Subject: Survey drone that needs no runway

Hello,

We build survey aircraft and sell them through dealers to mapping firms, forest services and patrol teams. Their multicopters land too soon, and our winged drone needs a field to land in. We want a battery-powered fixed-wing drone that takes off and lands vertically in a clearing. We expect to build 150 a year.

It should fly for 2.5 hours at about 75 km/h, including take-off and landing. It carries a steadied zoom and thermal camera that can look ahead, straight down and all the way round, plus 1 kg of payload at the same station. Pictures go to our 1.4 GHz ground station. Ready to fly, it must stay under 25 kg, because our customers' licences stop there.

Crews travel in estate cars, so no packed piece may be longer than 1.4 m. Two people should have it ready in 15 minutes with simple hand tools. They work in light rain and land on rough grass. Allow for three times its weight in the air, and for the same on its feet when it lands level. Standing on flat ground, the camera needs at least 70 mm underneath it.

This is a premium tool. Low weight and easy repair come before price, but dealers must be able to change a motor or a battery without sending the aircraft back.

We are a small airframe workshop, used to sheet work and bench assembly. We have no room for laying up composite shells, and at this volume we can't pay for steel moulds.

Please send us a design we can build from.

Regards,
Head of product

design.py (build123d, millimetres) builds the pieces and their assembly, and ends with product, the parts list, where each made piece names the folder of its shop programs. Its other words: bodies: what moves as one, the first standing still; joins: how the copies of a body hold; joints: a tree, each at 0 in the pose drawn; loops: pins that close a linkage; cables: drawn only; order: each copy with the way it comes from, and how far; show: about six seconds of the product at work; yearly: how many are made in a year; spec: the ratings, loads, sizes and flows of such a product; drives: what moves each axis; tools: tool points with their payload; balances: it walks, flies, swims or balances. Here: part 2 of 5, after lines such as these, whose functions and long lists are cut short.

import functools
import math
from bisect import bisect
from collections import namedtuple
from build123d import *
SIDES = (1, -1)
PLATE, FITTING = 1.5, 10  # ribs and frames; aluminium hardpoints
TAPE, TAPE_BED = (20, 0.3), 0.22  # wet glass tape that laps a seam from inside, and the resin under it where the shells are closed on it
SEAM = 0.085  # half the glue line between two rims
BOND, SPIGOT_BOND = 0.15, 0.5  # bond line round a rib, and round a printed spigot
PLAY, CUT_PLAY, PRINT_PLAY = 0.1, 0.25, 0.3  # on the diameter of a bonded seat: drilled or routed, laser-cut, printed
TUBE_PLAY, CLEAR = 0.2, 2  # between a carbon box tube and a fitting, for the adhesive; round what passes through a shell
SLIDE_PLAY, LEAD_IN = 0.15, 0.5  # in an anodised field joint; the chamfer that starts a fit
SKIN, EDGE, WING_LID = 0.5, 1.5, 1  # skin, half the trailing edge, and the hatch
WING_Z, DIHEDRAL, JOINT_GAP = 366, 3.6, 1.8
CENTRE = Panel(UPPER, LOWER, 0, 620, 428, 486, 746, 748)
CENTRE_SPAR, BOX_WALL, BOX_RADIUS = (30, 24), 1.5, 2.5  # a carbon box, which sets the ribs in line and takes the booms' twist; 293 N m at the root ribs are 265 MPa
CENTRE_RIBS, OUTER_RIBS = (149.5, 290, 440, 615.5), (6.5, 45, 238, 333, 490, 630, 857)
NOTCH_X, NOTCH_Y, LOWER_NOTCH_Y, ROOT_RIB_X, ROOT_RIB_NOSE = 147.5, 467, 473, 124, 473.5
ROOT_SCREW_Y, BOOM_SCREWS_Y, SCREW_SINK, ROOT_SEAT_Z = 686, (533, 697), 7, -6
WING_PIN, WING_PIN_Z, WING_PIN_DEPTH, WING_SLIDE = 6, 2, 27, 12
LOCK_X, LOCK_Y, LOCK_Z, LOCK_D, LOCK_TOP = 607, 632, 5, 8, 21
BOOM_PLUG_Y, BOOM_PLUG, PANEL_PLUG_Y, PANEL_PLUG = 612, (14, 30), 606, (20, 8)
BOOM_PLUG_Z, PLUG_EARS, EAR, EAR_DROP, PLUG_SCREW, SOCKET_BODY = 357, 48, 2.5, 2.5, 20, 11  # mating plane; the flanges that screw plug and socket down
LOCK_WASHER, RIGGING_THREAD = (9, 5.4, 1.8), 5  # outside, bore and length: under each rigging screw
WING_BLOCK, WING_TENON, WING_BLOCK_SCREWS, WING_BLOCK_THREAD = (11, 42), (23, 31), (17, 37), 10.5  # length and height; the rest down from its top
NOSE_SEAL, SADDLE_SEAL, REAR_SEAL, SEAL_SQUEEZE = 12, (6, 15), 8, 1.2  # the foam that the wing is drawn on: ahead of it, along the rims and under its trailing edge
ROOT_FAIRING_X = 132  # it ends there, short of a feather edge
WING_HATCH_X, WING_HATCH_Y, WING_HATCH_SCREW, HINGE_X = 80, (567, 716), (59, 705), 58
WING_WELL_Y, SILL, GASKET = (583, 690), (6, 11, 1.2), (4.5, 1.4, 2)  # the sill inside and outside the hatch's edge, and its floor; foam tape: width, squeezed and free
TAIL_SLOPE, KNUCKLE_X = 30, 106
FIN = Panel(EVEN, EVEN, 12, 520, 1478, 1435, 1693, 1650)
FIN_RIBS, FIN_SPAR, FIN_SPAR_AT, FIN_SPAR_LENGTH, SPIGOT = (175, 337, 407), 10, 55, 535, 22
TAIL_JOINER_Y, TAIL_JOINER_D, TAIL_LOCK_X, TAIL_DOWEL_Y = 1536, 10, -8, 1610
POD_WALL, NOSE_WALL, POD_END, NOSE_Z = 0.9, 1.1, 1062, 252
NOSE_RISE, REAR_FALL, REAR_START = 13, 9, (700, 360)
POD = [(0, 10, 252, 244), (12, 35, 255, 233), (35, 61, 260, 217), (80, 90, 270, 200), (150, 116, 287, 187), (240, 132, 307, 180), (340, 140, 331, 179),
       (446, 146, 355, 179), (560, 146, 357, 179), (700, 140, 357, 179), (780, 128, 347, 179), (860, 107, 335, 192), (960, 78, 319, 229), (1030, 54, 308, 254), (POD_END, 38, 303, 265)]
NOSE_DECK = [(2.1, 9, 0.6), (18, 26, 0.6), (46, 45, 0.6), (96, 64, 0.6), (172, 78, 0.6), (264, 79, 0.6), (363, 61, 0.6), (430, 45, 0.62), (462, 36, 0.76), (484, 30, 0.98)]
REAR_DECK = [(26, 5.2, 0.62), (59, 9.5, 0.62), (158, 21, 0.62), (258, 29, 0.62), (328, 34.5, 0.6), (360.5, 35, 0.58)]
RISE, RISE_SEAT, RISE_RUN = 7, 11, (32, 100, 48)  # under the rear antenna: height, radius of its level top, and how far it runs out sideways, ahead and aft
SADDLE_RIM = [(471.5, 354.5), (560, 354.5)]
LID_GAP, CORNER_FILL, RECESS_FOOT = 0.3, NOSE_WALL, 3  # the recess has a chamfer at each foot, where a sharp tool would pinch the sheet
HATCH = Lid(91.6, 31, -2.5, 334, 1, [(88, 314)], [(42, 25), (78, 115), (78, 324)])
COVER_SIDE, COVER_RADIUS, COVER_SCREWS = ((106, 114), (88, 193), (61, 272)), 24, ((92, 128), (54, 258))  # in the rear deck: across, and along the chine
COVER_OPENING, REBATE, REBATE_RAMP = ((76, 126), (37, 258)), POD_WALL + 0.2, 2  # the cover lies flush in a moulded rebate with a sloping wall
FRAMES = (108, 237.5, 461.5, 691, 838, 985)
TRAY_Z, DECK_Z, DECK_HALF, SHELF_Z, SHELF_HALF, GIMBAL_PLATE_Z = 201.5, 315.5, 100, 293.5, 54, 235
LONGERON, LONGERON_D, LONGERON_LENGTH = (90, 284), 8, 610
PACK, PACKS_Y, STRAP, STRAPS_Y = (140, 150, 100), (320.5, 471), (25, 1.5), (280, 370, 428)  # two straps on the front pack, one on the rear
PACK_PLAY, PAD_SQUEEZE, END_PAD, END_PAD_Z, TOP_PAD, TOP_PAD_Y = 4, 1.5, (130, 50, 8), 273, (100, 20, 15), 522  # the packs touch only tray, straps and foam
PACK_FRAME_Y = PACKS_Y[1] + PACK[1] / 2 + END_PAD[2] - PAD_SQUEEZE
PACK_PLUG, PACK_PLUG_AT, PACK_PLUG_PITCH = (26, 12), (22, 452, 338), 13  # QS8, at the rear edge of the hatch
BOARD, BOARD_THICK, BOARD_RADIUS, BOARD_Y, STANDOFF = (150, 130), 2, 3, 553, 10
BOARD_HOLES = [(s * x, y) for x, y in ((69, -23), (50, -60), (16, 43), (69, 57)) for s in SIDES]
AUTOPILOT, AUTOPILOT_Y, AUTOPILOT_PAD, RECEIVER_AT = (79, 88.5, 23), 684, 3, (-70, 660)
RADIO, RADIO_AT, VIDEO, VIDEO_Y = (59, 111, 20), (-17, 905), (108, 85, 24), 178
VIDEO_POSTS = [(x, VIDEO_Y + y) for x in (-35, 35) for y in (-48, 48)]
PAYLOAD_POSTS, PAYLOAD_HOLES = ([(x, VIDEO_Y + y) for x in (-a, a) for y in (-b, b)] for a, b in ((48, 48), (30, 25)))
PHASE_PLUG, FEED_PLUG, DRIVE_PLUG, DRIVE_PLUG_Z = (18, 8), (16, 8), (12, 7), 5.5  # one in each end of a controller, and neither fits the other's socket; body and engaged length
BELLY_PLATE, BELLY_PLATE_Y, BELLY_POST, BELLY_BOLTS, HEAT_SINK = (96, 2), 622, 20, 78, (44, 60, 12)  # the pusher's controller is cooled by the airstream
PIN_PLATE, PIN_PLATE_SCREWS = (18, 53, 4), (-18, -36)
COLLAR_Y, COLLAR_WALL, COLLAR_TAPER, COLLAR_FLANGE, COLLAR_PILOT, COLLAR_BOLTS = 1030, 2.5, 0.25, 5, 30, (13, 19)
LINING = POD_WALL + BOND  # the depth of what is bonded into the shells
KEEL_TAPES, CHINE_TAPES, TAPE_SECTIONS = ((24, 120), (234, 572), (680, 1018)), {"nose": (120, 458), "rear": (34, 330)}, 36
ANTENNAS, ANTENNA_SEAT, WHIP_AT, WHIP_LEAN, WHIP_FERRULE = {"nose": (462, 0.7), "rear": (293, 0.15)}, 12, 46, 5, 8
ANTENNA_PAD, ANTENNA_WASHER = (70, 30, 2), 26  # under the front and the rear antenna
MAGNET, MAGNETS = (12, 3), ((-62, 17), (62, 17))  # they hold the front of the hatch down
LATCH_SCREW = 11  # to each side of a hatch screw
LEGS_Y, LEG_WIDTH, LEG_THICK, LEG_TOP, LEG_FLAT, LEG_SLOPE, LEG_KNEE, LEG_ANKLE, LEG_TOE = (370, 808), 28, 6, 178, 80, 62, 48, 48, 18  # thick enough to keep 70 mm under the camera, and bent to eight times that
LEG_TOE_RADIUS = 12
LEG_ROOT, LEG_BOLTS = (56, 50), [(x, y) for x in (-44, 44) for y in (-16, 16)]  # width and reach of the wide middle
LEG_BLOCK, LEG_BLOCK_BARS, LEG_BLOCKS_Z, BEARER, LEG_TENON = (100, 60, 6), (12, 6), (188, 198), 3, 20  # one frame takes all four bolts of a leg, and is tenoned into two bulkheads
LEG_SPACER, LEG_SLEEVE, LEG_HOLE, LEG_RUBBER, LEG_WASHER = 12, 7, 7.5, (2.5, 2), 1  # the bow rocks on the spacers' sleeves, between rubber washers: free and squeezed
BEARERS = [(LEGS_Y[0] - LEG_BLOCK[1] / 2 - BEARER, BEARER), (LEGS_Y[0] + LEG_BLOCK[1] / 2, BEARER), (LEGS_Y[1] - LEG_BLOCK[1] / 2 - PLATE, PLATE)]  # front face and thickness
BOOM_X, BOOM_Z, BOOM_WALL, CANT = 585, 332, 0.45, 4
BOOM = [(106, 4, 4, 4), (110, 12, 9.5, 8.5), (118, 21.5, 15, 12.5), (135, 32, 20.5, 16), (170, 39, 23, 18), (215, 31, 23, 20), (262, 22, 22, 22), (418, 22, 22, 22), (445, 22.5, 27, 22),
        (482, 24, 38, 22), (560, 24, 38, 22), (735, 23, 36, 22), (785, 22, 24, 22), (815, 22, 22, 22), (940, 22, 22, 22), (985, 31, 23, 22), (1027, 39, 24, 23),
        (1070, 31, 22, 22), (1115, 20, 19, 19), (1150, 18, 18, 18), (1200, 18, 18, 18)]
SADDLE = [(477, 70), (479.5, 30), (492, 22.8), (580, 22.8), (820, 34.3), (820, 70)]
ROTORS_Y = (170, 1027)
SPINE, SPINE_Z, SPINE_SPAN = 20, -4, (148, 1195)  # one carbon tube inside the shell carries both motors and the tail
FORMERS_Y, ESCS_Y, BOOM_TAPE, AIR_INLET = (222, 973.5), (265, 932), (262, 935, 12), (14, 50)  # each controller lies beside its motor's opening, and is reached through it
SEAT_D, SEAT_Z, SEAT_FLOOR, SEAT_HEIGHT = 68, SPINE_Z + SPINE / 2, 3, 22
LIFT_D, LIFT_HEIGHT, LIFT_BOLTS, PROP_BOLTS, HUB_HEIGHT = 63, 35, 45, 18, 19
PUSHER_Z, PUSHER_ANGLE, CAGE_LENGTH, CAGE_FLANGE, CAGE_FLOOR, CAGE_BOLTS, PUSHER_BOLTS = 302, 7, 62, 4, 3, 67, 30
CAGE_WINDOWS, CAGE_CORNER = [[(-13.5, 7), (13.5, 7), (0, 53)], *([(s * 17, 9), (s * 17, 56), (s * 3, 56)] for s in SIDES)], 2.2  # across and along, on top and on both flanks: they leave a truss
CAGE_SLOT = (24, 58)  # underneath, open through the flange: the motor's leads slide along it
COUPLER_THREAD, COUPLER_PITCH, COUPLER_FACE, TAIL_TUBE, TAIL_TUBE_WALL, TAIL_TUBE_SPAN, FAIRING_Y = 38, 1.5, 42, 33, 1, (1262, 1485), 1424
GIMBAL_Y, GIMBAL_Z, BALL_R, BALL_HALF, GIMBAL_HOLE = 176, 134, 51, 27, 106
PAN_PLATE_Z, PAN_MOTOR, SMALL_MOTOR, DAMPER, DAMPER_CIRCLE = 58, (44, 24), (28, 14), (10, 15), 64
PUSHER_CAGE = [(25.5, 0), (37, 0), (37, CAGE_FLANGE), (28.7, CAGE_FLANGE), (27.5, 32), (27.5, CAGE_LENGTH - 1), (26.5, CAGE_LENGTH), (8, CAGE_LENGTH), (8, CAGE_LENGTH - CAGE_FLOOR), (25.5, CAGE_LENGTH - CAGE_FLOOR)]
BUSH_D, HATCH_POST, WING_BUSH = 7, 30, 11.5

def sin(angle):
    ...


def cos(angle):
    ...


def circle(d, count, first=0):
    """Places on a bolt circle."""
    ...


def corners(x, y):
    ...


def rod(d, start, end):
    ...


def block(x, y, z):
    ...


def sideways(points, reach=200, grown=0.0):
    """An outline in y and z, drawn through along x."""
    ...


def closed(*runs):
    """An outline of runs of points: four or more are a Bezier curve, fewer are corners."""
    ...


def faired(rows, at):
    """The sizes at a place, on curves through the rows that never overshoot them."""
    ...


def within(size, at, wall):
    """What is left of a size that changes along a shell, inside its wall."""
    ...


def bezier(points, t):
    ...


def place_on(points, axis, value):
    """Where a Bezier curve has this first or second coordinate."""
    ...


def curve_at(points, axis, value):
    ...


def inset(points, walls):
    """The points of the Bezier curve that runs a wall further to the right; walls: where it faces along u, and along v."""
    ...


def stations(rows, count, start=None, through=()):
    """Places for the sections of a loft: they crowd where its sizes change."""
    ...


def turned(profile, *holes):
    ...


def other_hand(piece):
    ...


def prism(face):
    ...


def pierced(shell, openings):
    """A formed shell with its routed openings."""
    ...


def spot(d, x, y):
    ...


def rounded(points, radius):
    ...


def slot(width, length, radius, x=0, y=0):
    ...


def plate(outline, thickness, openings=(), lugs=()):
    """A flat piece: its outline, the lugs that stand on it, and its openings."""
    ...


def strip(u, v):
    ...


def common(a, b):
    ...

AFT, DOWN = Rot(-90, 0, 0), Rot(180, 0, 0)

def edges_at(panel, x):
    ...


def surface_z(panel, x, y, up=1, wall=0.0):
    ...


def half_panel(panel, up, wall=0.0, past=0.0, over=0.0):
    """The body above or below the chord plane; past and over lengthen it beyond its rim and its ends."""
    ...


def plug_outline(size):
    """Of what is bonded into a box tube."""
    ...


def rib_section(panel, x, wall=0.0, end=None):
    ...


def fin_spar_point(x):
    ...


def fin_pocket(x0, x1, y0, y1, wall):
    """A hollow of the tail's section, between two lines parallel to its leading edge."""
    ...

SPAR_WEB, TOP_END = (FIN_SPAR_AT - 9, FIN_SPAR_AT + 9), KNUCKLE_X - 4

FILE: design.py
TOP_POCKETS = ((0, TOP_END, 8, SPAR_WEB[0], 1.2), (0, TOP_END, SPAR_WEB[1] + 3, 124, 1.2), (0, TOP_END, 138, 196, 1.2), (25, TOP_END, 122, 140, 1.5), (66, TOP_END - 6, 44, 69, 2.5))  # span, chord, wall
FIN_LENGTH = (BOOM_X - KNUCKLE_X) / cos(TAIL_SLOPE)
TAIL_Z = BOOM_Z + FIN_LENGTH * sin(TAIL_SLOPE)


def make_left_tail_root():
    """The fairing round the tail tube, with the foot of the panel."""
    start, r, trail = FIN.x1 + 0.15, TAIL_TUBE / 2, edges_at(FIN, FIN_LENGTH)[1]
    with BuildPart() as part:
        with BuildSketch(Plane.XY.shift_origin((FIN_LENGTH, 0, 0))):
            with BuildLine():
                Polyline((-r - 1.8, trail - 85), (-r - 1.8, FAIRING_Y), (0, FAIRING_Y), (0, trail + 10), (-3, trail + 10))
                Bezier((-3, trail + 10), (-12, trail), (-r - 1.8, trail - 35), (-r - 1.8, trail - 85))
            make_face()
        revolve(axis=Axis((FIN_LENGTH, 0, 0), (0, 1, 0)))
        add(Solid.make_loft([rib_section(FIN, x) for x in (start, FIN_LENGTH - 1)], ruled=True))
        add(Solid.make_loft([rib_section(FIN, x, SKIN + SPIGOT_BOND, 58) for x in (start - SPIGOT, start)], ruled=True))
        add(rod(TAIL_TUBE + PRINT_PLAY, (FIN_LENGTH, FAIRING_Y - 1, 0), (FIN_LENGTH, TAIL_TUBE_SPAN[1] + 0.1, 0)), mode=Mode.SUBTRACT)
        hollow = [(0, FAIRING_Y), (r - 0.8, FAIRING_Y), (r - 0.8, trail - 65), (r - 2.2, trail - 40), (r - 6, trail - 15), (3, trail + 3), (0, trail + 3)]
        add(turned(hollow).moved(Pos(FIN_LENGTH, 0, 0) * AFT), mode=Mode.SUBTRACT)
        add([fin_pocket(start - SPIGOT - 1, FIN_LENGTH - 8, SPAR_WEB[1], 148, 2.8), fin_pocket(start - SPIGOT - 1, FIN_LENGTH - 20, 14, SPAR_WEB[0], 3)], mode=Mode.SUBTRACT)
        add(rod(FIN_SPAR + PRINT_PLAY, fin_spar_point(start - SPIGOT - 2), fin_spar_point(FIN_LENGTH - 19)), mode=Mode.SUBTRACT)
    return part.part


def tail_top(side):
    """Half the flat top with its knuckle; the origin lies on the centre line."""
    bend, end = Pos(KNUCKLE_X, 0, 0) * Rot(0, TAIL_SLOPE, 0), FIN.x0 - 0.15
    lead, trail = edges_at(FIN, 0)
    mitre = Matrix([[1, 0, math.tan(math.radians(TAIL_SLOPE / 2)), KNUCKLE_X], [0, 1, 0, 0], [0, 0, 1, 0], [0, 0, 0, 1]])
    flat = rib_section(FIN, 0)
    with BuildPart() as part:
        add(Solid.make_loft([flat.moved(Pos(0.05, 0, 0)), flat.transform_geometry(mitre), rib_section(FIN, end).moved(bend)], ruled=True))
        add(Solid.make_loft([rib_section(FIN, x, SKIN + SPIGOT_BOND, 58) for x in (end, end + SPIGOT)], ruled=True).moved(bend))
        for x0, x1, y0, y1, wall in TOP_POCKETS:
            add(Solid.extrude(fin_pocket(0, 1, y0, y1, wall).faces().sort_by(Axis.X)[0].moved(Pos(x0, 0, 0)), (x1 - x0, 0, 0)), mode=Mode.SUBTRACT)
        add([fin_pocket(4, end + SPIGOT + 1, y0, y1, 3).moved(bend) for y0, y1 in ((14, SPAR_WEB[0]), (SPAR_WEB[1], 148))], mode=Mode.SUBTRACT)
        add(rod(FIN_SPAR + PRINT_PLAY, fin_spar_point(0), fin_spar_point(end + SPIGOT + 2)).moved(bend), mode=Mode.SUBTRACT)
        add([rod(TAIL_JOINER_D + (PRINT_PLAY if side > 0 else 0.4), (0, TAIL_JOINER_Y, 0), (61, TAIL_JOINER_Y, 0)), rod(5 + (PRINT_PLAY if side > 0 else 0.5), (0, TAIL_DOWEL_Y, 0), (20.5, TAIL_DOWEL_Y, 0))], mode=Mode.SUBTRACT)
        if side < 0:
            add(rod(7, (-TAIL_LOCK_X, TAIL_JOINER_Y, 7), (-TAIL_LOCK_X, TAIL_JOINER_Y, 12)))
            add(rod(3.4, (-TAIL_LOCK_X, TAIL_JOINER_Y, -9), (-TAIL_LOCK_X, TAIL_JOINER_Y, 13)), mode=Mode.SUBTRACT)
    return part.part if side > 0 else other_hand(part.part)


def pin_profile(d, length, lead=0.8):
    return [(0, 0), (d / 2 - lead, 0), (d / 2, lead), (d / 2, length - lead), (d / 2 - lead, length), (0, length)]


LOCK_PIN, TAIL_JOINER = (LOCK_D, 80, 8), (TAIL_JOINER_D, 120, 60 + TAIL_LOCK_X)  # diameter, length, place of the tapped hole


def locking_pin(d, length, hole):
    return turned(pin_profile(d, length), rod(3, (-d, 0, hole), (d, 0, hole)))


def make_lock_block():
    half = CENTRE_RIBS[-1] - PLATE / 2 - LOCK_X
    with BuildPart() as part:
        add(block((-half, half), (-9, 9), (-7, 8)))
        add(rod(7, (0, 0, 0), (0, 0, LOCK_TOP - LOCK_Z)))
        add(rod(LOCK_D + PRINT_PLAY, (-10, 0, 0), (10, 0, 0)), mode=Mode.SUBTRACT)
        chamfer([edge for end in (0, -1) for edge in part.faces().sort_by(Axis.X)[end].inner_wires()[0].edges()], LEAD_IN)
        add(rod(3.4, (0, 0, -10), (0, 0, 30)), mode=Mode.SUBTRACT)
    return part.part


def make_wing_hatch():
    sheet = half_panel(CENTRE, 1).intersect(block((-WING_HATCH_X, WING_HATCH_X), WING_HATCH_Y, (0, 50))).solids()[0].cut(half_panel(CENTRE, 1, WING_LID, 3, 5))
    return pierced(sheet, [spot(BUSH_D + PLAY, s * WING_HATCH_SCREW[0], WING_HATCH_SCREW[1]) for s in SIDES])


def hatch_ring(inside, outside, depths):
    """A band that runs round the wing hatch's edge, between two depths under the upper surface."""
    def shape(grown):
        return Solid.extrude(slot(2 * (WING_HATCH_X + grown), WING_HATCH_Y[1] - WING_HATCH_Y[0] + 2 * grown, 3 + max(grown, 0), 0, sum(WING_HATCH_Y) / 2), (0, 0, 50))

    return half_panel(CENTRE, 1, depths[0]).intersect(shape(outside).cut(shape(-inside))).solids()[0].cut(half_panel(CENTRE, 1, depths[1], 3, 5))


def make_wing_sill():
    """It is bonded under the skin, and carries the hatch's gasket."""
    (inside, outside, floor), seat = SILL, WING_LID + GASKET[1]
    with BuildPart() as part:
        add(hatch_ring(inside, outside, (SKIN + BOND, seat + floor)))
        add(hatch_ring(inside + 1, 1.5, (SKIN, seat)), mode=Mode.SUBTRACT)
    return part.part


def make_wing_gasket():
    with BuildPart() as part:
        add(hatch_ring(GASKET[0] + 1, -1, (round(WING_LID + GASKET[1] - GASKET[2], 1), WING_LID + GASKET[1] - 0.02)))
    return part.part


HINGE_PIN = (WING_HATCH_Y[0], round(surface_z(CENTRE, HINGE_X - 6, WING_HATCH_Y[0]) + 2.3, 1))


def hinge_leaf(way):
    """Half a moulded nylon hinge, which follows the skin: the leaf ahead of the pin (-1) carries it, the leaf behind (1) turns on it."""
    def knuckle(d, x0, x1):
        return rod(d, (x0, *HINGE_PIN), (x1, *HINGE_PIN))

    under = [(HINGE_PIN[0] + d, surface_z(CENTRE, HINGE_X - 6, HINGE_PIN[0] + d) + 0.1) for d in ((-30, -15, -0.4) if way < 0 else (0.4, 15))]
    with BuildPart() as part:
        add(sideways(under + [(y, z + 1.5) for y, z in under[::-1]], 6))
        add([knuckle(4.6, -3, 3)] if way < 0 else [knuckle(4.6, s * 2.8, s * 7) for s in SIDES], mode=Mode.SUBTRACT)
        add([knuckle(1.2, -6, 6), *(knuckle(4, s * 3, s * 6) for s in SIDES)] if way < 0 else [knuckle(4, -2.8, 2.8)])
        if way > 0:
            add(knuckle(1.3, -6, 6), mode=Mode.SUBTRACT)
    return part.part


# ---------------------------------------------------------------- pod
def deck_frame(deck):
    return Pos(0, 0, NOSE_Z) * Rot(NOSE_RISE, 0, 0) if deck == "nose" else Pos(0, *REAR_START) * Rot(-REAR_FALL, 0, 0)


def rim_line():
    """The upper edge of the pod's halves, seen from the side."""
    front, rear = math.tan(math.radians(NOSE_RISE)), math.tan(math.radians(REAR_FALL))
    step = SADDLE_RIM[0][0]
    return [(-20, NOSE_Z - 20 * front), (step, NOSE_Z + step * front), (step + 1, SADDLE_RIM[0][1]), SADDLE_RIM[1], REAR_START, (POD_END + 20, REAR_START[1] - (POD_END + 20 - REAR_START[0]) * rear)]


def hull_curve(y, wall=0.0):
    """From a little above the chine down to the keel."""
    width, chine, keel = faired(POD, y)
    depth, square = chine - keel, (width / max(row[1] for row in POD)) ** 4
    above, lean, fall = 1 + 0.04 * depth, min(0.16, 0.2 * width / depth), (0.7 + 0.12 * square) * depth
    bilge = width - lean * depth
    curve = [(width + lean * above, chine + above), (width - lean * fall, chine - fall), (bilge * (0.97 + 0.03 * square), keel + 0.016 * width + 0.03 * depth * (1 - square)),
             (bilge * (0.7 + 0.12 * square), keel + 0.011 * width), (0, keel)]
    if wall:
        curve = inset(curve, (width - within(lambda v: faired(POD, v)[0], y, wall), -keel - within(lambda v: -faired(POD, v)[2], y, wall)))
    return [*curve[:-1], (0, curve[-1][1])]


def hull_section(y, wall=0.0, past=0.0, at=None):
    at = y if at is None else at
    side = [(max(x, SEAM), at, z) for x, z in hull_curve(y, wall)]
    (x, _, z), keel = side[0], side[-1][2]
    roof = [(-past, at, z + 0.45 * x), (0.6 * x, at, z + 0.43 * x), (1.03 * x, at, z + 0.25 * x), side[0]]
    return closed(side, [(-past, at, keel - past / 30)], roof) if past else closed(side, [(SEAM, at, z)])


HULL_STATIONS = functools.cache(lambda: stations(POD, 40, through=[y + thick * (y > 500) for y, thick in (*((y, PLATE) for y in FRAMES), *BEARERS)]))


@functools.cache
def hull_shell():
    def section(y):
        outer, inner = ([(max(x, SEAM), y, z) for x, z in hull_curve(y, wall)] for wall in (0, POD_WALL))
        return closed(outer, inner[::-1])

    return Solid.make_loft([section(y) for y in HULL_STATIONS()])


def hull_holes():
    """Diameter, x and y of the holes in the belly."""
    return [(GIMBAL_HOLE, 0, GIMBAL_Y), (BELLY_PLATE[0], 0, BELLY_PLATE_Y), (16, 30, 70), (18, 19, 1010),  # gimbal, cooling plate, air inlet and outlet
            *((LEG_SPACER + PLAY, x, y + dy) for y in LEGS_Y for x, dy in LEG_BOLTS if x > 0)]


@functools.cache
def make_left_pod_half():
    with BuildPart() as part:
        add(hull_shell())
        with BuildSketch(Plane.YZ) as cut:
            Polygon(*rim_line(), (POD_END + 20, 420), (-20, 420), align=None)
            fillet([v for v in cut.vertices() if SADDLE_RIM[0][0] + 0.5 < v.X < 600], 5)
        extrude(amount=160, mode=Mode.SUBTRACT)
        add([rod(d, (x, y, 170), (x, y, faired(POD, y)[2] + 22)) for d, x, y in hull_holes()], mode=Mode.SUBTRACT)
    return part.part


def deck_curve(deck, s, wall=0.0):
    """From the crown down to the chine."""
    rows = NOSE_DECK if deck == "nose" else REAR_DECK
    pitch, start = (NOSE_RISE, 0) if deck == "nose" else (REAR_FALL, REAR_START[0])
    sizes = (lambda v: faired(POD, start + max(v, rows[0][0] - 0.15) * cos(pitch))[0], lambda v: faired(rows, v)[0])
    (width, height), full = (size(s) for size in sizes), faired(rows, s)[1]
    curve = [(0, height), (0.92 * full * width, height), (width * (0.8 + 0.2 * full), full * height), (width, 2 * SEAM)]
    return inset(curve, [size(s) - within(size, s, wall) for size in sizes]) if wall else curve


def deck_section(deck, s, wall=0.0, past=0.0, at=None):
    curve, at = deck_curve(deck, s, wall), s if at is None else at
    left = [(x, at, z) for x, z in curve[:0:-1]] + [(0, at, curve[0][1])]
    skirt = [[(-left[0][0] - past / 5, at, -past), (left[0][0] + past / 5, at, -past)]] if past else []
    return closed(left, [(-x, y, z) for x, y, z in left[::-1]], *skirt)


@functools.cache
def nose_body(wall=0.0, past=0.0):
    places = stations([(s, h, 60 * full, faired(POD, s)[0]) for s, h, full in NOSE_DECK], 30)
    return Solid.make_loft([deck_section("nose", s, wall, past) for s in places])


HATCH_FRAME = Pos(0, HATCH.start, HATCH.height) * Rot(HATCH.pitch, 0, 0)  # in the nose deck: on the sill, at the hatch's front edge
HATCH_POSTS = [(s * x, y) for x, y in HATCH.screws for s in SIDES]


def recess(wall=0.0):
    front, rear = (60 * math.tan(math.radians(max(way * HATCH.pitch + 1, 0))) for way in (-1, 1))
    y0, y1 = -LID_GAP, HATCH.length + LID_GAP
    foot = [(y0, RECESS_FOOT), (y0 + RECESS_FOOT, 0), (y1 - RECESS_FOOT, 0), (y1, RECESS_FOOT)]
    return sideways([*foot, (y1 + rear, 60), (y0 - front, 60)], grown=wall).moved(HATCH_FRAME)


def nose_openings():
    return [rounded([(s * x, HATCH.start + y * cos(HATCH.pitch)) for s in SIDES for x, y in HATCH.opening[::s]], 8), spot(ANTENNA_SEAT + PLAY, 0, WHIP_AT)]


def antenna_place(deck):
    """Upright, just clear of the deck's crown."""
    s, clear = ANTENNAS[deck]
    crown = faired(NOSE_DECK, s)[0] if deck == "nose" else faired(REAR_DECK, s)[0] + RISE
    return Pos(0, 0, clear) * Pos((deck_frame(deck) * Pos(0, s, crown)).position)


def antenna_hole(deck, play=PLAY):
    return rod(ANTENNA_SEAT + play, (0, 0, -12), (0, 0, 3)).moved(deck_frame(deck).inverse() * antenna_place(deck))


def make_nose_deck():
    """The sheet fills the corners at the top of the recess."""
    hollow = nose_body(NOSE_WALL, 3).cut(recess(NOSE_WALL)).solids()[0]
    boxes = [(edge, edge.moved(HATCH_FRAME.inverse()).bounding_box()) for edge in hollow.edges()]
    arches = [edge for edge, box in boxes if box.size.Y < 6 and box.size.X > 20 and box.max.Z > 4 and -8 < box.min.Y < HATCH.length + 8]
    shell = nose_body().cut(recess()).cut(hollow.fillet(CORNER_FILL, arches))
    with BuildPart() as part:
        add(pierced(shell, nose_openings()))
        add([rod(d + PLAY, (x, y, -4), (x, y, 4)).moved(HATCH_FRAME) for d, spots in ((BUSH_D, HATCH_POSTS), (MAGNET[0], MAGNETS)) for x, y in spots], mode=Mode.SUBTRACT)
        add(antenna_hole("nose"), mode=Mode.SUBTRACT)
    return part.part


def rear_point(s, t):
    """Of the rear deck's outside, from the crown (0) to the chine (1). The rise swells out of it, and is level under the antenna."""
    curve, middle, (beside, ahead, aft) = deck_curve("rear", s), ANTENNAS["rear"][0], RISE_RUN
    (x, z), y = (bezier([p[j] for p in curve], t) for j in (0, 1)), s - middle
    away = max(math.hypot(x, y), RISE_SEAT)
    left = max(1 - (away - RISE_SEAT) * math.hypot(x / beside, y / (ahead if y < 0 else aft)) / away, 0)
    top = faired(REAR_DECK, middle)[0] + RISE + y * math.tan(math.radians(REAR_FALL))
    return Vector(x, s, z + (top - z) * left ** 3 * (10 - 15 * left + 6 * left ** 2))


def rear_normal(s, t):
    return (rear_point(s, t + 0.002) - rear_point(s, t - 0.002)).cross(rear_point(s + 0.1, t) - rear_point(s - 0.1, t)).normalized()


def rear_section(s, depth=0.0, past=0.0, at=None):
    def point_at(t):
        n = rear_normal(s, t)
        return rear_point(s, t) - Vector(n.X * (t > 0), 0, n.Z) * (depth / (1 - n.Y ** 2)) + Vector(0, 0 if at is None else at - s, 0)

    half = [point_at(k / 20) for k in range(21)]
    crown, (x, y, z) = Edge.make_spline([*half[:0:-1], *(Vector(-p.X, p.Y, p.Z) for p in half)], parameters=list(range(41))), half[-1]
    ends = [(-x, y, z), *[(-x - past / 5, y, -past), (x + past / 5, y, -past)] * bool(past), (x, y, z)]
    return Wire([crown, *(Edge.make_line(a, b) for a, b in zip(ends, ends[1:]))])


@functools.cache
def rear_body(depth=0.0, past=0.0):
    start, end = REAR_DECK[0][0], REAR_DECK[-1][0]
    return Solid.make_loft([rear_section(start + (end - start) * k / 60, depth, past) for k in range(61)])


def on_rear_deck(x, s):
    """Square to its outside, in the deck's frame."""
    t = place_on(deck_curve("rear", s), 0, abs(x))
    at, normal = (Vector(v.X if x > 0 else -v.X, v.Y, v.Z) for v in (rear_point(s, t), rear_normal(s, t)))
    return Location(Plane(at, z_dir=normal))


COVER_SEATS = [on_rear_deck(side * x, s) for x, s in COVER_SCREWS for side in SIDES]


def cover_outline():
    """Straight at both ends, bowed at the sides, and round at its four corners."""
    left, right = ([(side * x, s) for x, s in COVER_SIDE[::side]] for side in SIDES)
    face = Face(Wire([Edge.make_three_point_arc(*left), Edge.make_line(left[-1], right[0]), Edge.make_three_point_arc(*right), Edge.make_line(right[-1], left[0])]))
    return face.fillet_2d(COVER_RADIUS, face.vertices())


def rebate(wall=0.0):
    """What the cover's seat takes from the deck's outside, or from the room inside its wall."""
    seam, feet, heads = cover_outline().outer_wire(), [], []
    for k in range(120):
        at = seam @ (k / 120)
        place = on_rear_deck(at.X, at.Y)
        normal = place.z_axis.direction
        out = (seam % (k / 120)).cross(Vector(0, 0, 1))
        out = (out - Vector(0, 0, out.dot(normal) / normal.Z)).normalized()
        foot, ramp = place.position - Vector(0, 0, REBATE / normal.Z) + out * (LID_GAP + wall / 4) - normal * wall, out * REBATE_RAMP + normal * REBATE
        feet.append(foot - ramp / 2)
        heads.append(foot + ramp * 1.5)
    rings = [[(p.X, p.Y, -10) for p in feet], feet, heads, [(p.X, p.Y, 70) for p in heads]]
    return Solid.make_loft([Wire([Edge.make_spline(ring, periodic=True, parameters=list(range(121)))]) for ring in rings], ruled=True).cut(rear_body(REBATE + wall, 70))


def rear_opening():
    return rounded([(side * x, s) for side in SIDES for x, s in COVER_OPENING[::side]], 12)


def make_rear_deck():
    with BuildPart() as part:
        add(pierced(rear_body().cut(rebate()).cut(rear_body(POD_WALL, 3).cut(rebate(POD_WALL))), [rear_opening()]))
        add([antenna_hole("rear"), *(rod(BUSH_D + PLAY, (0, 0, -5), (0, 0, 1)).moved(seat) for seat in COVER_SEATS)], mode=Mode.SUBTRACT)
    return part.part


def make_rear_cover():
    """It carries the front of the rise."""
    with BuildPart() as part:
        add(prism(cover_outline()))
        add(rear_body(), mode=Mode.INTERSECT)
        add([rear_body(POD_WALL, 3), *(rod(3.4, (0, 0, -3), (0, 0, 1)).moved(seat) for seat in COVER_SEATS)], mode=Mode.SUBTRACT)
    return part.part


def make_front_antenna_pad():
    """It spreads a knock on the antenna over the skin; the origin is the deck's."""
    (width, length, thick), s, depth = ANTENNA_PAD, ANTENNAS["nose"][0], NOSE_WALL + SPIGOT_BOND

    def section(at):
        crown = [Edge.make_spline([(x, at, deck_z(x, at) - under) for x in (width * k / 4 for k in range(-2, 3))]) for under in (depth + 0.3, depth + 0.3 + thick)]
        return Wire([*crown, *(Edge.make_line(crown[0] @ t, crown[1] @ t) for t in (0, 1))])

    with BuildPart() as part:
        add(Solid.make_loft([section(s + length * k / 2) for k in (-1, 0, 1)]))
        add(antenna_hole("nose", PRINT_PLAY), mode=Mode.SUBTRACT)
    return part.part


def make_rear_antenna_pad():
    return plate(spot(ANTENNA_WASHER, 0, 0), PLATE, [spot(ANTENNA_SEAT + CUT_PLAY, 0, 0)])


def deck_z(x, s):
    return max(v.Z for v in deck_section("nose", s).intersect(Edge.make_line((x + 0.01, s, 1), (x + 0.01, s, 100))).vertices())


def hatch_cap(wall=0.0):
    """The part of the nose deck's body that the hatch takes, in the hatch's frame. Its corners clear the feet of the recess."""
    over, floor = 2 * bool(wall), HATCH.lift + 0.15
    room = block((-200, 200), (-over, HATCH.length + over), (floor - over, 80))
    cap = nose_body(wall, 3 * bool(wall)).moved(HATCH_FRAME.inverse()).intersect(room).solids()[0]
    return cap if wall else cap.cut(*(rod(2 * RECESS_FOOT, (-200, y, floor), (200, y, floor)) for y in (0, HATCH.length)))


def hatch_openings():
    return [spot(BUSH_D + PLAY, *at) for at in HATCH_POSTS]


def on_nose_deck(x, s):
    """Square to the nose deck's surface, in the deck's frame."""
    z = deck_z(x, s)
    return Location(Plane((x, s, z), z_dir=(z - deck_z(x + 1, s), z - deck_z(x, s + 1), 1)))


def latch_middle():
    return (HATCH_FRAME * Pos(*HATCH.screws[0], HATCH_POST - 5)).position


def latch_screws(side):
    """In the hatch's frame."""
    return [HATCH_FRAME.inverse() * on_nose_deck(side * (latch_middle().X + way * LATCH_SCREW), latch_middle().Y) for way in SIDES]


def make_left_latch_plate():
    """It is screwed under the hatch, and carries the head of the post."""
    x, s, _ = latch_middle()

    def section(at):
        places = [on_nose_deck(x + k * (LATCH_SCREW + 5) / 2, at) for k in range(-2, 3)]
        faces = [Edge.make_spline([place.position - Vector(0, 0, depth / place.z_axis.direction.Z) for place in places]) for depth in (LINING, LINING + 4)]
        return Wire([*faces, *(Edge.make_line(faces[0] @ t, faces[1] @ t) for t in (0, 1))])

    with BuildPart() as part:
        add(Solid.make_loft([section(s + way * 7) for way in (-1, 1)]).moved(HATCH_FRAME.inverse()))
        add([rod(BUSH_D + PRINT_PLAY, (*HATCH.screws[0], 0), (*HATCH.screws[0], 40)), *(rod(1.7, (0, 0, -8), (0, 0, 0)).moved(place) for place in latch_screws(1))], mode=Mode.SUBTRACT)
    return part.part


def make_front_hatch():
    with BuildPart() as part:
        add(pierced(hatch_cap().cut(hatch_cap(POD_WALL)), hatch_openings()))
        add([rod(2.4, (0, 0, -4), (0, 0, 1)).moved(place) for s in SIDES for place in latch_screws(s)], mode=Mode.SUBTRACT)
    return part.part


TONGUE_PEGS = ((-12, 36), (12, 36))


def make_hatch_frame():
    base = hatch_cap().faces().sort_by(Axis.Z)[0].moved(Pos(0, 0, -HATCH.lift - 0.15))
    hollow = rounded([(s * x, y) for s in SIDES for x, y in ((55, 52), (88, 130), (98, 270), (60, 300), (60, 350))[::s]], 6)
    return plate(base, HATCH.lift, [hollow, *(spot(d + CUT_PLAY, *at) for d, spots in ((BUSH_D, HATCH_POSTS), (5, TONGUE_PEGS), (MAGNET[0], MAGNETS)) for at in spots)])


def make_hatch_tongue():
    """A safety catch under the sill, with room for the hatch to be tilted out."""
    with BuildPart() as part:
        add(sideways([(44, 0), (28, 0), (28, -4.4), (21, -4.4), (19, -5.4), (19, -7), (44, -7)], 20))
        add([rod(5, (x, y, -1), (x, y, HATCH.lift)) for x, y in TONGUE_PEGS])
    return part.part


def bush_profile(length):
    return [(1.7, 0), (BUSH_D / 2 - 0.3, 0), (BUSH_D / 2, 0.3), (BUSH_D / 2, length - 0.3), (BUSH_D / 2 - 0.3, length), (1.7, length)]


def hull_face(y, wall):
    side = hull_curve(y, wall)
    return Face(closed(side, [(-x, z) for x, z in side[::-1]]))


def opening(half, z0, z1, x=0):
    return slot(2 * half, z1 - z0, 4, x, (z0 + z1) / 2)


def pack_window():
    """The rear pack slides through it, with room to swell."""
    return strip((-PACK[0] / 2 - PACK_PLAY, PACK[0] / 2 + PACK_PLAY), (TRAY_Z, TRAY_Z + PLATE + PACK[2] + PACK_PLAY))


def longeron_holes():
    return [spot(LONGERON_D + CUT_PLAY, s * LONGERON[0], LONGERON[1]) for s in SIDES]


def cable_ways(x=100):
    return [opening(13, 230, 268, s * x) for s in SIDES]

def mortise(half, z):
    """For a tray or deck that passes through a frame."""
    return strip((-half - CUT_PLAY, half + CUT_PLAY), (z, z + PLATE + CUT_PLAY / 2))


def leg_mortises(z):
    width, _, thick = LEG_BLOCK
    return [slot(LEG_TENON + CUT_PLAY, thick + CUT_PLAY, 0.1, s * (width - LEG_TENON) / 2, z + thick / 2) for s in SIDES]


def seam_notches(y, thick=PLATE):
    """Where the tapes behind keel and chines cross a frame."""
    (width, depth), (half, chine, _) = TAPE, faired(POD, y)
    floor = max(curve_at(hull_curve(at, LINING), 0, width / 2)[1] for at in (y, y + thick))
    chines = [strip((s * (half - 12), s * 200), (chine - width / 2 - 3, 400)) for s in SIDES] * any(a < y < b for a, b in ((90, 445), (725, 1030)))
    return [strip((-width / 2 - 0.5, width / 2 + 0.5), (100, floor + depth + 0.4)), *chines]


def make_pack_frame():
    """The packs' rear stop."""
    outline = common(hull_face(PACK_FRAME_Y + PLATE, POD_WALL + BOND), strip((-200, 200), (100, DECK_Z)))[0]
    return plate(outline, PLATE, [mortise(PACK[0] / 2, TRAY_Z), opening(60, 212, 242), *longeron_holes(), *cable_ways(), *seam_notches(PACK_FRAME_Y)])


def leg_bearer(number):
    """A cradle that leads the landing load into the hull: two at the front leg, and one with the leg frame at the rear."""
    y, thick = BEARERS[number]
    rear = y > FRAMES[3]
    half, floor, flare, top = (60, 230, 72, LONGERON[1] + 12) if rear else (PACK[0] / 2 + PACK_PLAY, TRAY_Z, 102, 240)
    outline = common(hull_face(y + thick * rear, POD_WALL + BOND), strip((-200, 200), (100, top)))[0]
    hollow = rounded([(-half, floor), (half, floor), (flare, top + 4), (flare, 400), (-flare, 400), (-flare, top + 4)], 4)
    return plate(outline, thick, [hollow, *leg_mortises(LEG_BLOCKS_Z[rear]), *longeron_holes() * rear, seam_notches(y, thick)[0]])


def make_leg_block():
    """Its cross bars tie the two rows of bolts together, so that the tenons carry only the weight."""
    (width, span, thick), (side, cross), reach = LEG_BLOCK, LEG_BLOCK_BARS, LEG_BLOCK[1] / 2 + BEARER
    tenons = [strip((s * (width / 2 - LEG_TENON), s * width / 2)[::s], (-reach, reach)) for s in SIDES]
    return plate(strip((-width / 2, width / 2), (PLAY / 2 - span / 2, span / 2 - PLAY / 2)), thick, [slot(width - 2 * side, span - 2 * cross, 5), *(spot(4, *at) for at in LEG_BOLTS)], tenons)


LEG_SHOULDER_Z, LEG_CLAMP = LEG_TOP + LEG_RUBBER[1], LEG_THICK + 2 * LEG_RUBBER[1]


def spacer_profile(number):
    """Sealed into the belly; the screw is tightened on its sleeve, which sets the squeeze of the rubber."""
    r, sleeve, length = LEG_SPACER / 2, LEG_SLEEVE / 2, LEG_BLOCKS_Z[number] - LEG_SHOULDER_Z
    return [(2.25, -LEG_CLAMP), (sleeve - 0.3, -LEG_CLAMP), (sleeve, 0.3 - LEG_CLAMP), (sleeve, 0), (r, 0), (r, length - 0.3), (r - 0.3, length), (2.25, length)]


def make_pin_plate():
    """It takes a wing pin's load, and spreads it over the frame."""
    width, length, thick = PIN_PLATE
    return plate(slot(width, length, width / 2 - 0.5, 0, (width - length) / 2), thick, [spot(WING_PIN + PLAY, 0, 0), *(spot(3, 0, z) for z in PIN_PLATE_SCREWS)])


def pad(size):
    return plate(slot(*size[:2], 4), size[2])


def make_pack_collar():
    """Foam round the frame's window, which holds the rear pack off its edges."""
    half, top = PACK[0] / 2 - 1, TRAY_Z + PLATE + PACK[2] - 1
    return plate(strip((-half - 14, half + 14), (TRAY_Z + PLATE + 3, DECK_Z - 1)), END_PAD[2], [slot(2 * half, 2 * PACK[2], 3, 0, top - PACK[2])])


def keel_tape(number):
    (y0, y1), (width, thick) = KEEL_TAPES[number], TAPE

    def section(y):
        floor = [(s * x, curve_at(hull_curve(y, LINING), 0, x)[1]) for s, x in ((-1, width / 2), (1, 0), (1, width / 2))]
        return Wire.make_polygon([*((x, y, z) for x, z in floor), *((x, y, z + thick) for x, z in floor[::-1])])

    with BuildPart() as part:
        add(Solid.make_loft([section(y0 + (y1 - y0) * k / TAPE_SECTIONS) for k in range(TAPE_SECTIONS + 1)]))
    return part.part


def chine_tape(deck):
    """The left one, which laps hull and deck; the origin is the deck's."""
    (s0, s1), (width, thick) = CHINE_TAPES[deck], TAPE

    def flank(s, wall):
        curve = deck_curve(deck, s, wall + (NOSE_WALL - POD_WALL) * (deck == "nose"))
        crown = ([bezier([p[j] for p in curve], 1 - k / 400) for j in (0, 1)] for k in range(400))
        below = [(deck_frame(deck) * Pos(0, s, z)).position for z in (-width / 2, -1)]
        heel, knee = (curve_at(hull_curve(p.Y, wall), 1, p.Z)[0] for p in below)
        x, z = next(p for p in crown if math.dist(p, curve[-1]) > width / 2)
        return [(heel, s, -width / 2), (min(knee, curve[-1][0]), s, min(curve[-1][1], 0)), (x, s, z)]

    with BuildPart() as part:
        add(Solid.make_loft([Wire.make_polygon(flank(s, LINING) + flank(s, LINING + thick)[::-1]) for s in (s0 + (s1 - s0) * k / TAPE_SECTIONS for k in range(TAPE_SECTIONS + 1))]))
    return part.part


def on_deck(deck, y, wall, t):
    """A point of a deck's section at y, from the crown (0) to the chine (1)."""
    s = y - deck_frame(deck).position.Y
    for _ in range(6):
        x, z = (bezier([p[j] for p in deck_curve(deck, s, wall)], t) for j in (0, 1))
        at = (deck_frame(deck) * Pos(x, s, z)).position
        s += y - at.Y
    return x * (t > 0), at.Z


def arch(deck, y, wall, foot, last=1):
    """A deck's section at y, closed by a level line at the height of foot."""
    half = [on_deck(deck, y, wall, last * k / 10) for k in range(11)]
    crown, (x, z) = Edge.make_spline([(-x, z) for x, z in half[:0:-1]] + half), half[-1]
    ends = [(x, z), (x - 0.2 * (z - foot), foot), (0.2 * (z - foot) - x, foot), (-x, z)]
    return Face(Wire([crown, *(Edge.make_line(a, b) for a, b in zip(ends, ends[1:]))]))


def under_wing(y):
    return WING_Z + surface_z(CENTRE, ROOT_RIB_X, y, -1)


REAR_DECK_Y = REAR_START[0] + REAR_DECK[0][0] * cos(REAR_FALL)


def make_nose_seal():
    """On the front wing frame, round the pin plates: rain that enters the seam runs over it and out at the flanks."""
    y, width = FRAMES[2] + PLATE, PIN_PLATE[0] + 1
    half, top = ROOT_RIB_X + width / 2, WING_Z + WING_PIN_Z + width / 2
    return plate(arch("nose", y, NOSE_WALL + SPIGOT_BOND, under_wing(y) + SEAL_SQUEEZE - 1), NOSE_SEAL, [slot(2 * half, 100, width / 2, 0, top - 50)])


def make_left_saddle_seal():
    """It is stuck inside the hull's rim, and stands up against the wing."""
    (thick, height), y0, y1 = SADDLE_SEAL, FRAMES[2] + PLATE + PLAY, REAR_DECK_Y - PLAY

    def section(y):
        wall = [curve_at(hull_curve(y, POD_WALL), 1, under_wing(y) + SEAL_SQUEEZE - drop) for drop in (0, height)]
        return Wire.make_polygon([*((x, y, z) for x, z in wall), *((x - thick, y, z) for x, z in wall[::-1])])

    with BuildPart() as part:
        add(Solid.make_loft([section(y0 + (y1 - y0) * k / 12) for k in range(13)]))
    return part.part


def make_rear_seal():
    """It lies across the rear deck's front edge, and joins the two saddle seals."""
    y = REAR_DECK_Y + REAR_SEAL / 2
    half = on_deck("rear", y, 0, 0.95)[0]
    return plate(strip((-half, half), (REAR_START[1] - 8, under_wing(y) + SEAL_SQUEEZE)), REAR_SEAL, [arch("rear", y, 0, REAR_START[1] - 10)])


def make_left_root_fairing():
    """It carries the wing's nose on to the deck's shoulder."""
    wing = Solid.make_loft([rib_section(CENTRE, x) for x in (ROOT_FAIRING_X, NOTCH_X - 0.5)], ruled=True).moved(deck_frame("nose").inverse() * Pos(0, 0, WING_Z))
    shoulder = wing.intersect(block((0, 200), (0, NOSE_DECK[-1][0] - PLAY), (2, 100))).solids()[0].cut(nose_body().moved(Pos(BOND, 0, BOND)))
    with BuildPart() as part:
        add(max(shoulder.solids(), key=lambda solid: solid.volume))
    return part.part


def wing_block_seats():
    """In the rear wing frame: a mortise and two screws for each block, and a notch for each saddle seal."""
    top, (a, b), seal = WING_Z + ROOT_SEAT_Z, WING_TENON, under_wing(FRAMES[3]) + SEAL_SQUEEZE - SADDLE_SEAL[1]
    x = curve_at(hull_curve(FRAMES[3], POD_WALL), 1, seal)[0] - SADDLE_SEAL[0]
    return [face for s in SIDES for face in (slot(FITTING + CUT_PLAY, b - a + CUT_PLAY, 0.1, s * ROOT_RIB_X, top - (a + b) / 2), strip((s * x, s * 200), (seal, 400)),
                                             *(spot(3.4, s * ROOT_RIB_X, top - drop) for drop in WING_BLOCK_SCREWS))]


def pod_frame(number):
    """Bulkheads, from the nose aft; trays and decks pass through them. The second is the packs' front stop."""
    y = FRAMES[number]
    at, chine = y + PLATE * (y > 500), faired(POD, y)[1]
    tubes, (x, _, z) = longeron_holes(), PACK_PLUG_AT
    sockets = [slot(PACK_PLUG[0] + CUT_PLAY, PACK_PLUG[1] + CUT_PLAY, 2, s * x, z) for s in SIDES]
    top, openings = [(chine - 3, [opening(55, GIMBAL_PLATE_Z, 264), opening(30, 208, 226)]),
                     (chine - 3, [mortise(PACK[0] / 2, TRAY_Z), opening(40, 211, 227), mortise(50, GIMBAL_PLATE_Z), *tubes, *cable_ways(95)]),
                     (chine, [pack_window(), mortise(DECK_HALF, DECK_Z), *sockets, *(opening(24, 326, 360, s * 78) for s in SIDES), *tubes, *cable_ways()]),
                     (chine, [opening(76, TRAY_Z, 304), opening(105, DECK_Z, 346), *tubes, *wing_block_seats()]),
                     (chine - 3, [opening(56, 236, 280), opening(59, SHELF_Z, 326), *leg_mortises(LEG_BLOCKS_Z[1]), *tubes]),
                     (chine - 1, [mortise(SHELF_HALF, SHELF_Z), opening(40, SHELF_Z, 308), opening(30, 256, 284)])][number]
    outline = common(hull_face(at, POD_WALL + (BOND if number in (2, 3) else BOND / 3)), strip((-200, 200), (100, top)))[0]
    if number != 2:
        return plate(outline, PLATE, [*openings, *seam_notches(y)])
    crown = arch("nose", y, NOSE_WALL + SPIGOT_BOND, chine - 10, 0.97)
    pins = [spot(d, s * ROOT_RIB_X, WING_Z + WING_PIN_Z + z) for s in SIDES for d, z in ((WING_PIN + 1, 0), *((3.4, z) for z in PIN_PLATE_SCREWS))]
    return plate(outline, PLATE, [*openings, *pins, *seam_notches(y)], [crown])


FIREWALL_Y, FIREWALL, SHELF_END = POD_END + 0.15, 5, COLLAR_Y + 14
LEAD_BUSH = (7, 5.4, 9.5)  # outside, bore and length
PHASE_SOCKET_R, PHASE_SOCKET, PHASE_FLANGE = 30.5, 14, (22, 10, 1.5)  # the pusher's leads plug in under its axis


def make_firewall():
    bolts = [spot(d, x, PUSHER_Z + z) for d, spots in ((3, circle(CAGE_BOLTS, 4, 45)), (4, corners(*COLLAR_BOLTS))) for x, z in spots]
    return plate(hull_face(POD_END, 0), FIREWALL, [spot(COLLAR_PILOT, 0, PUSHER_Z), slot(*(side + CUT_PLAY for side in PHASE_PLUG), 2, 0, PUSHER_Z - PHASE_SOCKET_R), *bolts], [spot(75, 0, PUSHER_Z)])


def collar_section(y, wall):
    """The pod's tail inside hull and deck."""
    top, hull = [(x, y, z) for x, z in (on_deck("rear", y, wall, 0.16 * k) for k in range(7))], hull_curve(y, wall)
    x, z = curve_at(hull, 1, top[-1][2] - 5)
    side = [(x, y, z), *((bezier([p[0] for p in hull], k / 8), y, bezier([p[1] for p in hull], k / 8)) for k in range(2, 9))]
    runs = [[(-x, v, z) for x, v, z in top[:0:-1]] + top, side + [(-x, v, z) for x, v, z in side[-2::-1]]]
    return Wire([edge for run, following in zip(runs, runs[::-1]) for edge in (Edge.make_spline(run), Edge.make_line(run[-1], following[0]))])


def make_tail_collar():
    """It is lap-bonded into hull and deck all round, and closes the deck's slanted end; the firewall is bolted on its pilot."""
    def sleeve(wall, y0, y1):
        return Solid.make_loft([collar_section(y0 + (y1 - y0) * k / 4, wall + COLLAR_TAPER * k / 4) for k in range(5)])

    end, face, depth = REAR_DECK[-1][0] + BOND, FIREWALL_Y, LINING + PLAY
    band = Solid.make_loft([deck_section("rear", s) for s in (end, end + 7)], ruled=True).moved(deck_frame("rear"))
    ledge = block((-60, 60), (0, SHELF_END), (SHELF_Z - BOND - 3, SHELF_Z - BOND))
    with BuildPart() as part:
        add([sleeve(depth, COLLAR_Y, face), band.intersect(block((-60, 60), (0, face), (0, 400))).solids()[0]])
        add(sleeve(depth + COLLAR_WALL, COLLAR_Y - 1, face - COLLAR_FLANGE).cut(ledge), mode=Mode.SUBTRACT)
        add(rod(COLLAR_PILOT - PRINT_PLAY, (0, face - 1, PUSHER_Z), (0, face + FIREWALL - 1, PUSHER_Z)))
        add([rod(d, (x, face - COLLAR_FLANGE - 1, PUSHER_Z + z), (x, face + FIREWALL, PUSHER_Z + z)) for d, x, z in ((COLLAR_PILOT - 5, 0, 0), *((4.5, *at) for at in corners(*COLLAR_BOLTS)))], mode=Mode.SUBTRACT)
        add(block((-14, 14), (face - 16, face + 1), (240, PUSHER_Z - PHASE_SOCKET_R + 5.5)), mode=Mode.SUBTRACT)
    return part.part


def unit_screws(size, x, y):
    return [(x + a, y + b) for a, b in corners(size[0] / 2 - 5, size[1] / 2 - 5)]


def belly_screws():
    return [(x, BELLY_PLATE_Y + y) for x, y in circle(BELLY_BOLTS, 4, 45)]


def make_battery_tray():
    y0, y1 = FRAMES[1] - 3, FRAMES[3] + 6
    return plate(slot(PACK[0], y1 - y0, 2, 0, (y0 + y1) / 2), PLATE, [*(spot(3.4, *at) for at in belly_screws()), *(slot(80, 44, 12, 0, y) for y in (290, 510)), slot(36, 90, 12, 0, BELLY_PLATE_Y)])


def make_belly_plate():
    return plate(spot(BELLY_PLATE[0] - 0.6, 0, 0), BELLY_PLATE[1], [spot(3.4, *at) for at in circle(BELLY_BOLTS, 4, 45)])


def board_screws():
    return [(x, BOARD_Y + y) for x, y in BOARD_HOLES]


def make_avionics_deck():
    y0, y1 = FRAMES[2] - 3, AUTOPILOT_Y + AUTOPILOT[1] / 2
    outline = rounded([(s * x, y) for s in SIDES for x, y in ((DECK_HALF, y0), (DECK_HALF, FRAMES[3] + 6), (AUTOPILOT[0] / 2, y1))[::s]], 2)
    return plate(outline, PLATE, [*(spot(3.4, *at) for at in board_screws()), slot(110, 44, 12, 0, BOARD_Y + 10), slot(30, 56, 10, 68, 654)])


def make_autopilot_pad():
    return plate(slot(AUTOPILOT[0] - 9, AUTOPILOT[1] - 8.5, 4), AUTOPILOT_PAD)


def make_rear_shelf():
    """Its tongue ties the tail collar to the frames."""
    outline = rounded([(s * x, y) for s in SIDES for x, y in ((SHELF_HALF, FRAMES[4] - 3), (SHELF_HALF, FRAMES[5] + 6), (28, SHELF_END))[::s]], 2)
    return plate(outline, PLATE, [*(slot(3, STRAP[0] + 2, 0.5, RADIO_AT[0] + s * (RADIO[0] + 3) / 2, RADIO_AT[1]) for s in SIDES), slot(30, 70, 10, *RADIO_AT)])


def make_gimbal_plate():
    y0, y1 = FRAMES[0] - 3, FRAMES[1] + PLATE
    return plate(slot(100, y1 - y0, 2, 0, (y0 + y1) / 2), PLATE, [spot(40, 0, GIMBAL_Y), *(spot(3.4, x, GIMBAL_Y + y) for x, y in circle(DAMPER_CIRCLE, 4, 45)), *(spot(3.4, *at) for at in VIDEO_POSTS)])


def make_video_plate():
    """The video unit comes out on it, through the front hatch."""
    return plate(slot(VIDEO[0] + 2, 108, 6, 0, VIDEO_Y), PLATE, [slot(70, 56, 12, 0, VIDEO_Y), *(spot(3.4, *at) for at in VIDEO_POSTS + PAYLOAD_POSTS + unit_screws(VIDEO, 0, VIDEO_Y))])


def make_payload_plate():
    """The payload is screwed on from below, before the plate goes on its posts."""
    return plate(slot(VIDEO[0] + 2, 108, 6, 0, VIDEO_Y), PLATE, [slot(44, 36, 8, 0, VIDEO_Y), *(spot(3.4, *at) for at in PAYLOAD_POSTS + PAYLOAD_HOLES)])


def make_wing_block():
    """It is tenoned and screwed to the rear wing frame; the origin lies on its top, at the frame's front."""
    (length, height), (a, b), screw_at = WING_BLOCK, WING_TENON, ROOT_SCREW_Y - FRAMES[3]
    with BuildPart() as part:
        add(plate(strip((-length, 0), (-height, 0)), FITTING, lugs=[strip((-1, PLATE), (-b, -a))]))
        add(rod(RIGGING_THREAD, (screw_at, 1, FITTING / 2), (screw_at, -WING_BLOCK_THREAD, FITTING / 2)), mode=Mode.SUBTRACT)
        add([rod(3, (1, -drop, FITTING / 2), (-length - 1, -drop, FITTING / 2)) for drop in WING_BLOCK_SCREWS], mode=Mode.SUBTRACT)
    return part.part


def leg_run():
    """The length of the straight between knee and ankle."""
    return (LEG_TOP - LEG_THICK - (LEG_KNEE + LEG_THICK + LEG_ANKLE) * (1 - cos(LEG_SLOPE))) / sin(LEG_SLOPE)


def leg_root():
    """The wide middle, where the bolts go through."""
    width, reach = LEG_ROOT
    return Face(Wire.make_polygon([(s * x, s * side * y) for s in SIDES for side in (-1, 1) for x, y in ((reach, width / 2), (LEG_FLAT - 1, LEG_WIDTH / 2))[::-side]]))


def make_leg():
    down = Vector(cos(LEG_SLOPE), -sin(LEG_SLOPE))
    with BuildPart() as part:
        with BuildSketch(Plane.XZ):
            with BuildLine():
                ends = []
                for out in (0, LEG_THICK):
                    flat = Line((0, out - LEG_THICK), (LEG_FLAT, out - LEG_THICK))
                    knee = JernArc(flat @ 1, (1, 0), LEG_KNEE + out, -LEG_SLOPE)
                    shin = Line(knee @ 1, knee @ 1 + down * leg_run())
                    ankle = JernArc(shin @ 1, down, LEG_ANKLE + LEG_THICK - out, LEG_SLOPE)
                    ends.append((flat @ 0, Line(ankle @ 1, ankle @ 1 + Vector(LEG_TOE, 0)) @ 1))
                for a, b in zip(*ends):
                    Line(a, b)
            make_face()
            mirror(about=Plane.YZ)
        extrude(amount=LEG_WIDTH / 2, both=True)
        fillet([e for k in (0, -1) for e in part.edges().filter_by(Axis.Z).group_by(Axis.X)[k]], LEG_TOE_RADIUS)
        add(Solid.extrude(leg_root(), (0, 0, -LEG_THICK)))
        add([rod(LEG_HOLE, (x, y, -10), (x, y, 1)) for x, y in LEG_BOLTS], mode=Mode.SUBTRACT)
    return part.part


def cage_openings(turn):
    """On the side that faces so many degrees from x: across and along the cage."""
    width, length = CAGE_SLOT
    return [slot(width, 2 * length, 4)] if turn == 90 else [rounded(points, CAGE_CORNER) for points in CAGE_WINDOWS]


def make_pusher_cage():
    windows = [Solid.extrude(face, (0, 0, 40)).moved(Rot(0, 0, turn) * Location(Plane.YZ)) for turn in (0, 90, 180, 270) for face in cage_openings(turn)]
    return turned(PUSHER_CAGE, *windows, *(rod(3.4, (x, y, -1), (x, y, CAGE_FLANGE + 1)) for x, y in circle(CAGE_BOLTS, 4, 45)),
                  *(rod(4.5, (x, y, CAGE_LENGTH - 5), (x, y, CAGE_LENGTH + 1)) for x, y in circle(PUSHER_BOLTS, 4, 45)))


def whip_frame():
    return deck_frame("nose") * Pos(0, WHIP_AT, faired(NOSE_DECK, WHIP_AT)[0])


WHIP_SEAT = Rot(WHIP_LEAN - NOSE_RISE, 0, 0) * Pos(0, 0, 14)


def make_whip_mount():
    with BuildPart() as part:
        add(turned([(0, -28), (15, -28), (15, -8), (12, -2), (7, 0), (0, 0)]).moved(WHIP_SEAT))
        add(nose_body().moved(Pos(0, -WHIP_AT, 0.1 - faired(NOSE_DECK, WHIP_AT)[0])), mode=Mode.SUBTRACT)
        add(rod(ANTENNA_SEAT + PLAY - PRINT_PLAY, (0, 0, -9), (0, 0, 6)))
        add(rod(6.3 + PRINT_PLAY, (0, 0, -26), (0, 0, 1)).moved(WHIP_SEAT), mode=Mode.SUBTRACT)
    return part.part


# ---------------------------------------------------------------- booms
def boom_curve(y, up, wall=0.0):
    width, height = (within(lambda v: faired(BOOM, v)[k], y, wall) for k in (0, 1 if up > 0 else 2))
    full = 0.552 + (0.012 * (faired(BOOM, y)[1] - 22) if up > 0 and 418 < y < 815 else 0)
    return [(width, up * SEAM), (width - 0.012 * height, up * full * height), (full * width, up * height), (0, up * height)]


def boom_section(y, up, wall=0.0, past=0.0, at=None):
    at = y if at is None else at
    left = [(x, at, z) for x, z in boom_curve(y, up, wall)]
    skirt = [[(-left[0][0] - past / 20, at, -up * past), (left[0][0] + past / 20, at, -up * past)]] if past else []
    return closed(left, [(-x, v, z) for x, v, z in left[::-1]], *skirt)


@functools.cache
def boom_body(up, wall=0.0, past=0.0):
    body = Solid.make_loft([boom_section(y, up, wall, past) for y in stations(BOOM, 70, BOOM[0][0] + 0.8 * wall)])
    return body.cut(sideways(SADDLE, grown=wall)) if up > 0 else body


def boom_openings(up):
    if up < 0:
        inlets = [slot(*AIR_INLET, 6, 0, y) for y in ESCS_Y]  # each motor draws its cooling air past its controller
        return [*inlets, *(spot(9, x, y + dy) for y in ROTORS_Y for x, dy in circle(LIFT_BOLTS, 4, 45))]
    lugs = [slot(21, FITTING + play, 1.6, 0, y) for y, play in zip(BOOM_SCREWS_Y, (PLAY, CLEAR))]
    return [*(spot(SEAT_D + CLEAR, 0, y) for y in ROTORS_Y), *lugs, slot(BOOM_PLUG[0] + 8, PLUG_EARS + 4 + CLEAR, 1.6, 0, BOOM_PLUG_Y)]


def boom_shell(up):
    return pierced(boom_body(up).cut(boom_body(up, BOOM_WALL, 3)), boom_openings(up))


def make_boom_tape():
    """It laps the seam between the two halves."""
    y0, y1, width = BOOM_TAPE

    def section(y):
        rim = boom_curve(y, 1, BOOM_WALL + TAPE_BED)[0][0]
        edge = min(curve_at(boom_curve(y, up, BOOM_WALL + TAPE_BED), 1, up * width / 2)[0] for up in SIDES)
        faces = [Edge.make_three_point_arc(*((x - depth, y, z) for x, z in ((edge, -width / 2), (rim - 0.05, 0), (edge, width / 2)))) for depth in (0, TAPE[1])]
        return Wire([*faces, *(Edge.make_line(faces[0] @ t, faces[1] @ t) for t in (0, 1))])

    with BuildPart() as part:
        add(Solid.make_loft([section(y0 + (y1 - y0) * k / TAPE_SECTIONS) for k in range(TAPE_SECTIONS + 1)]))
    return part.part


def spine_seat(grown=0.0):
    return slot(*[SPINE + TUBE_PLAY + 2 * grown] * 2, BOX_RADIUS + grown, 0, SPINE_Z)


def tenon_outline():
    """In the spigot, whose y points down."""
    return plug_outline((SPINE, SPINE)).moved(Pos(0, -SPINE_Z, 0))
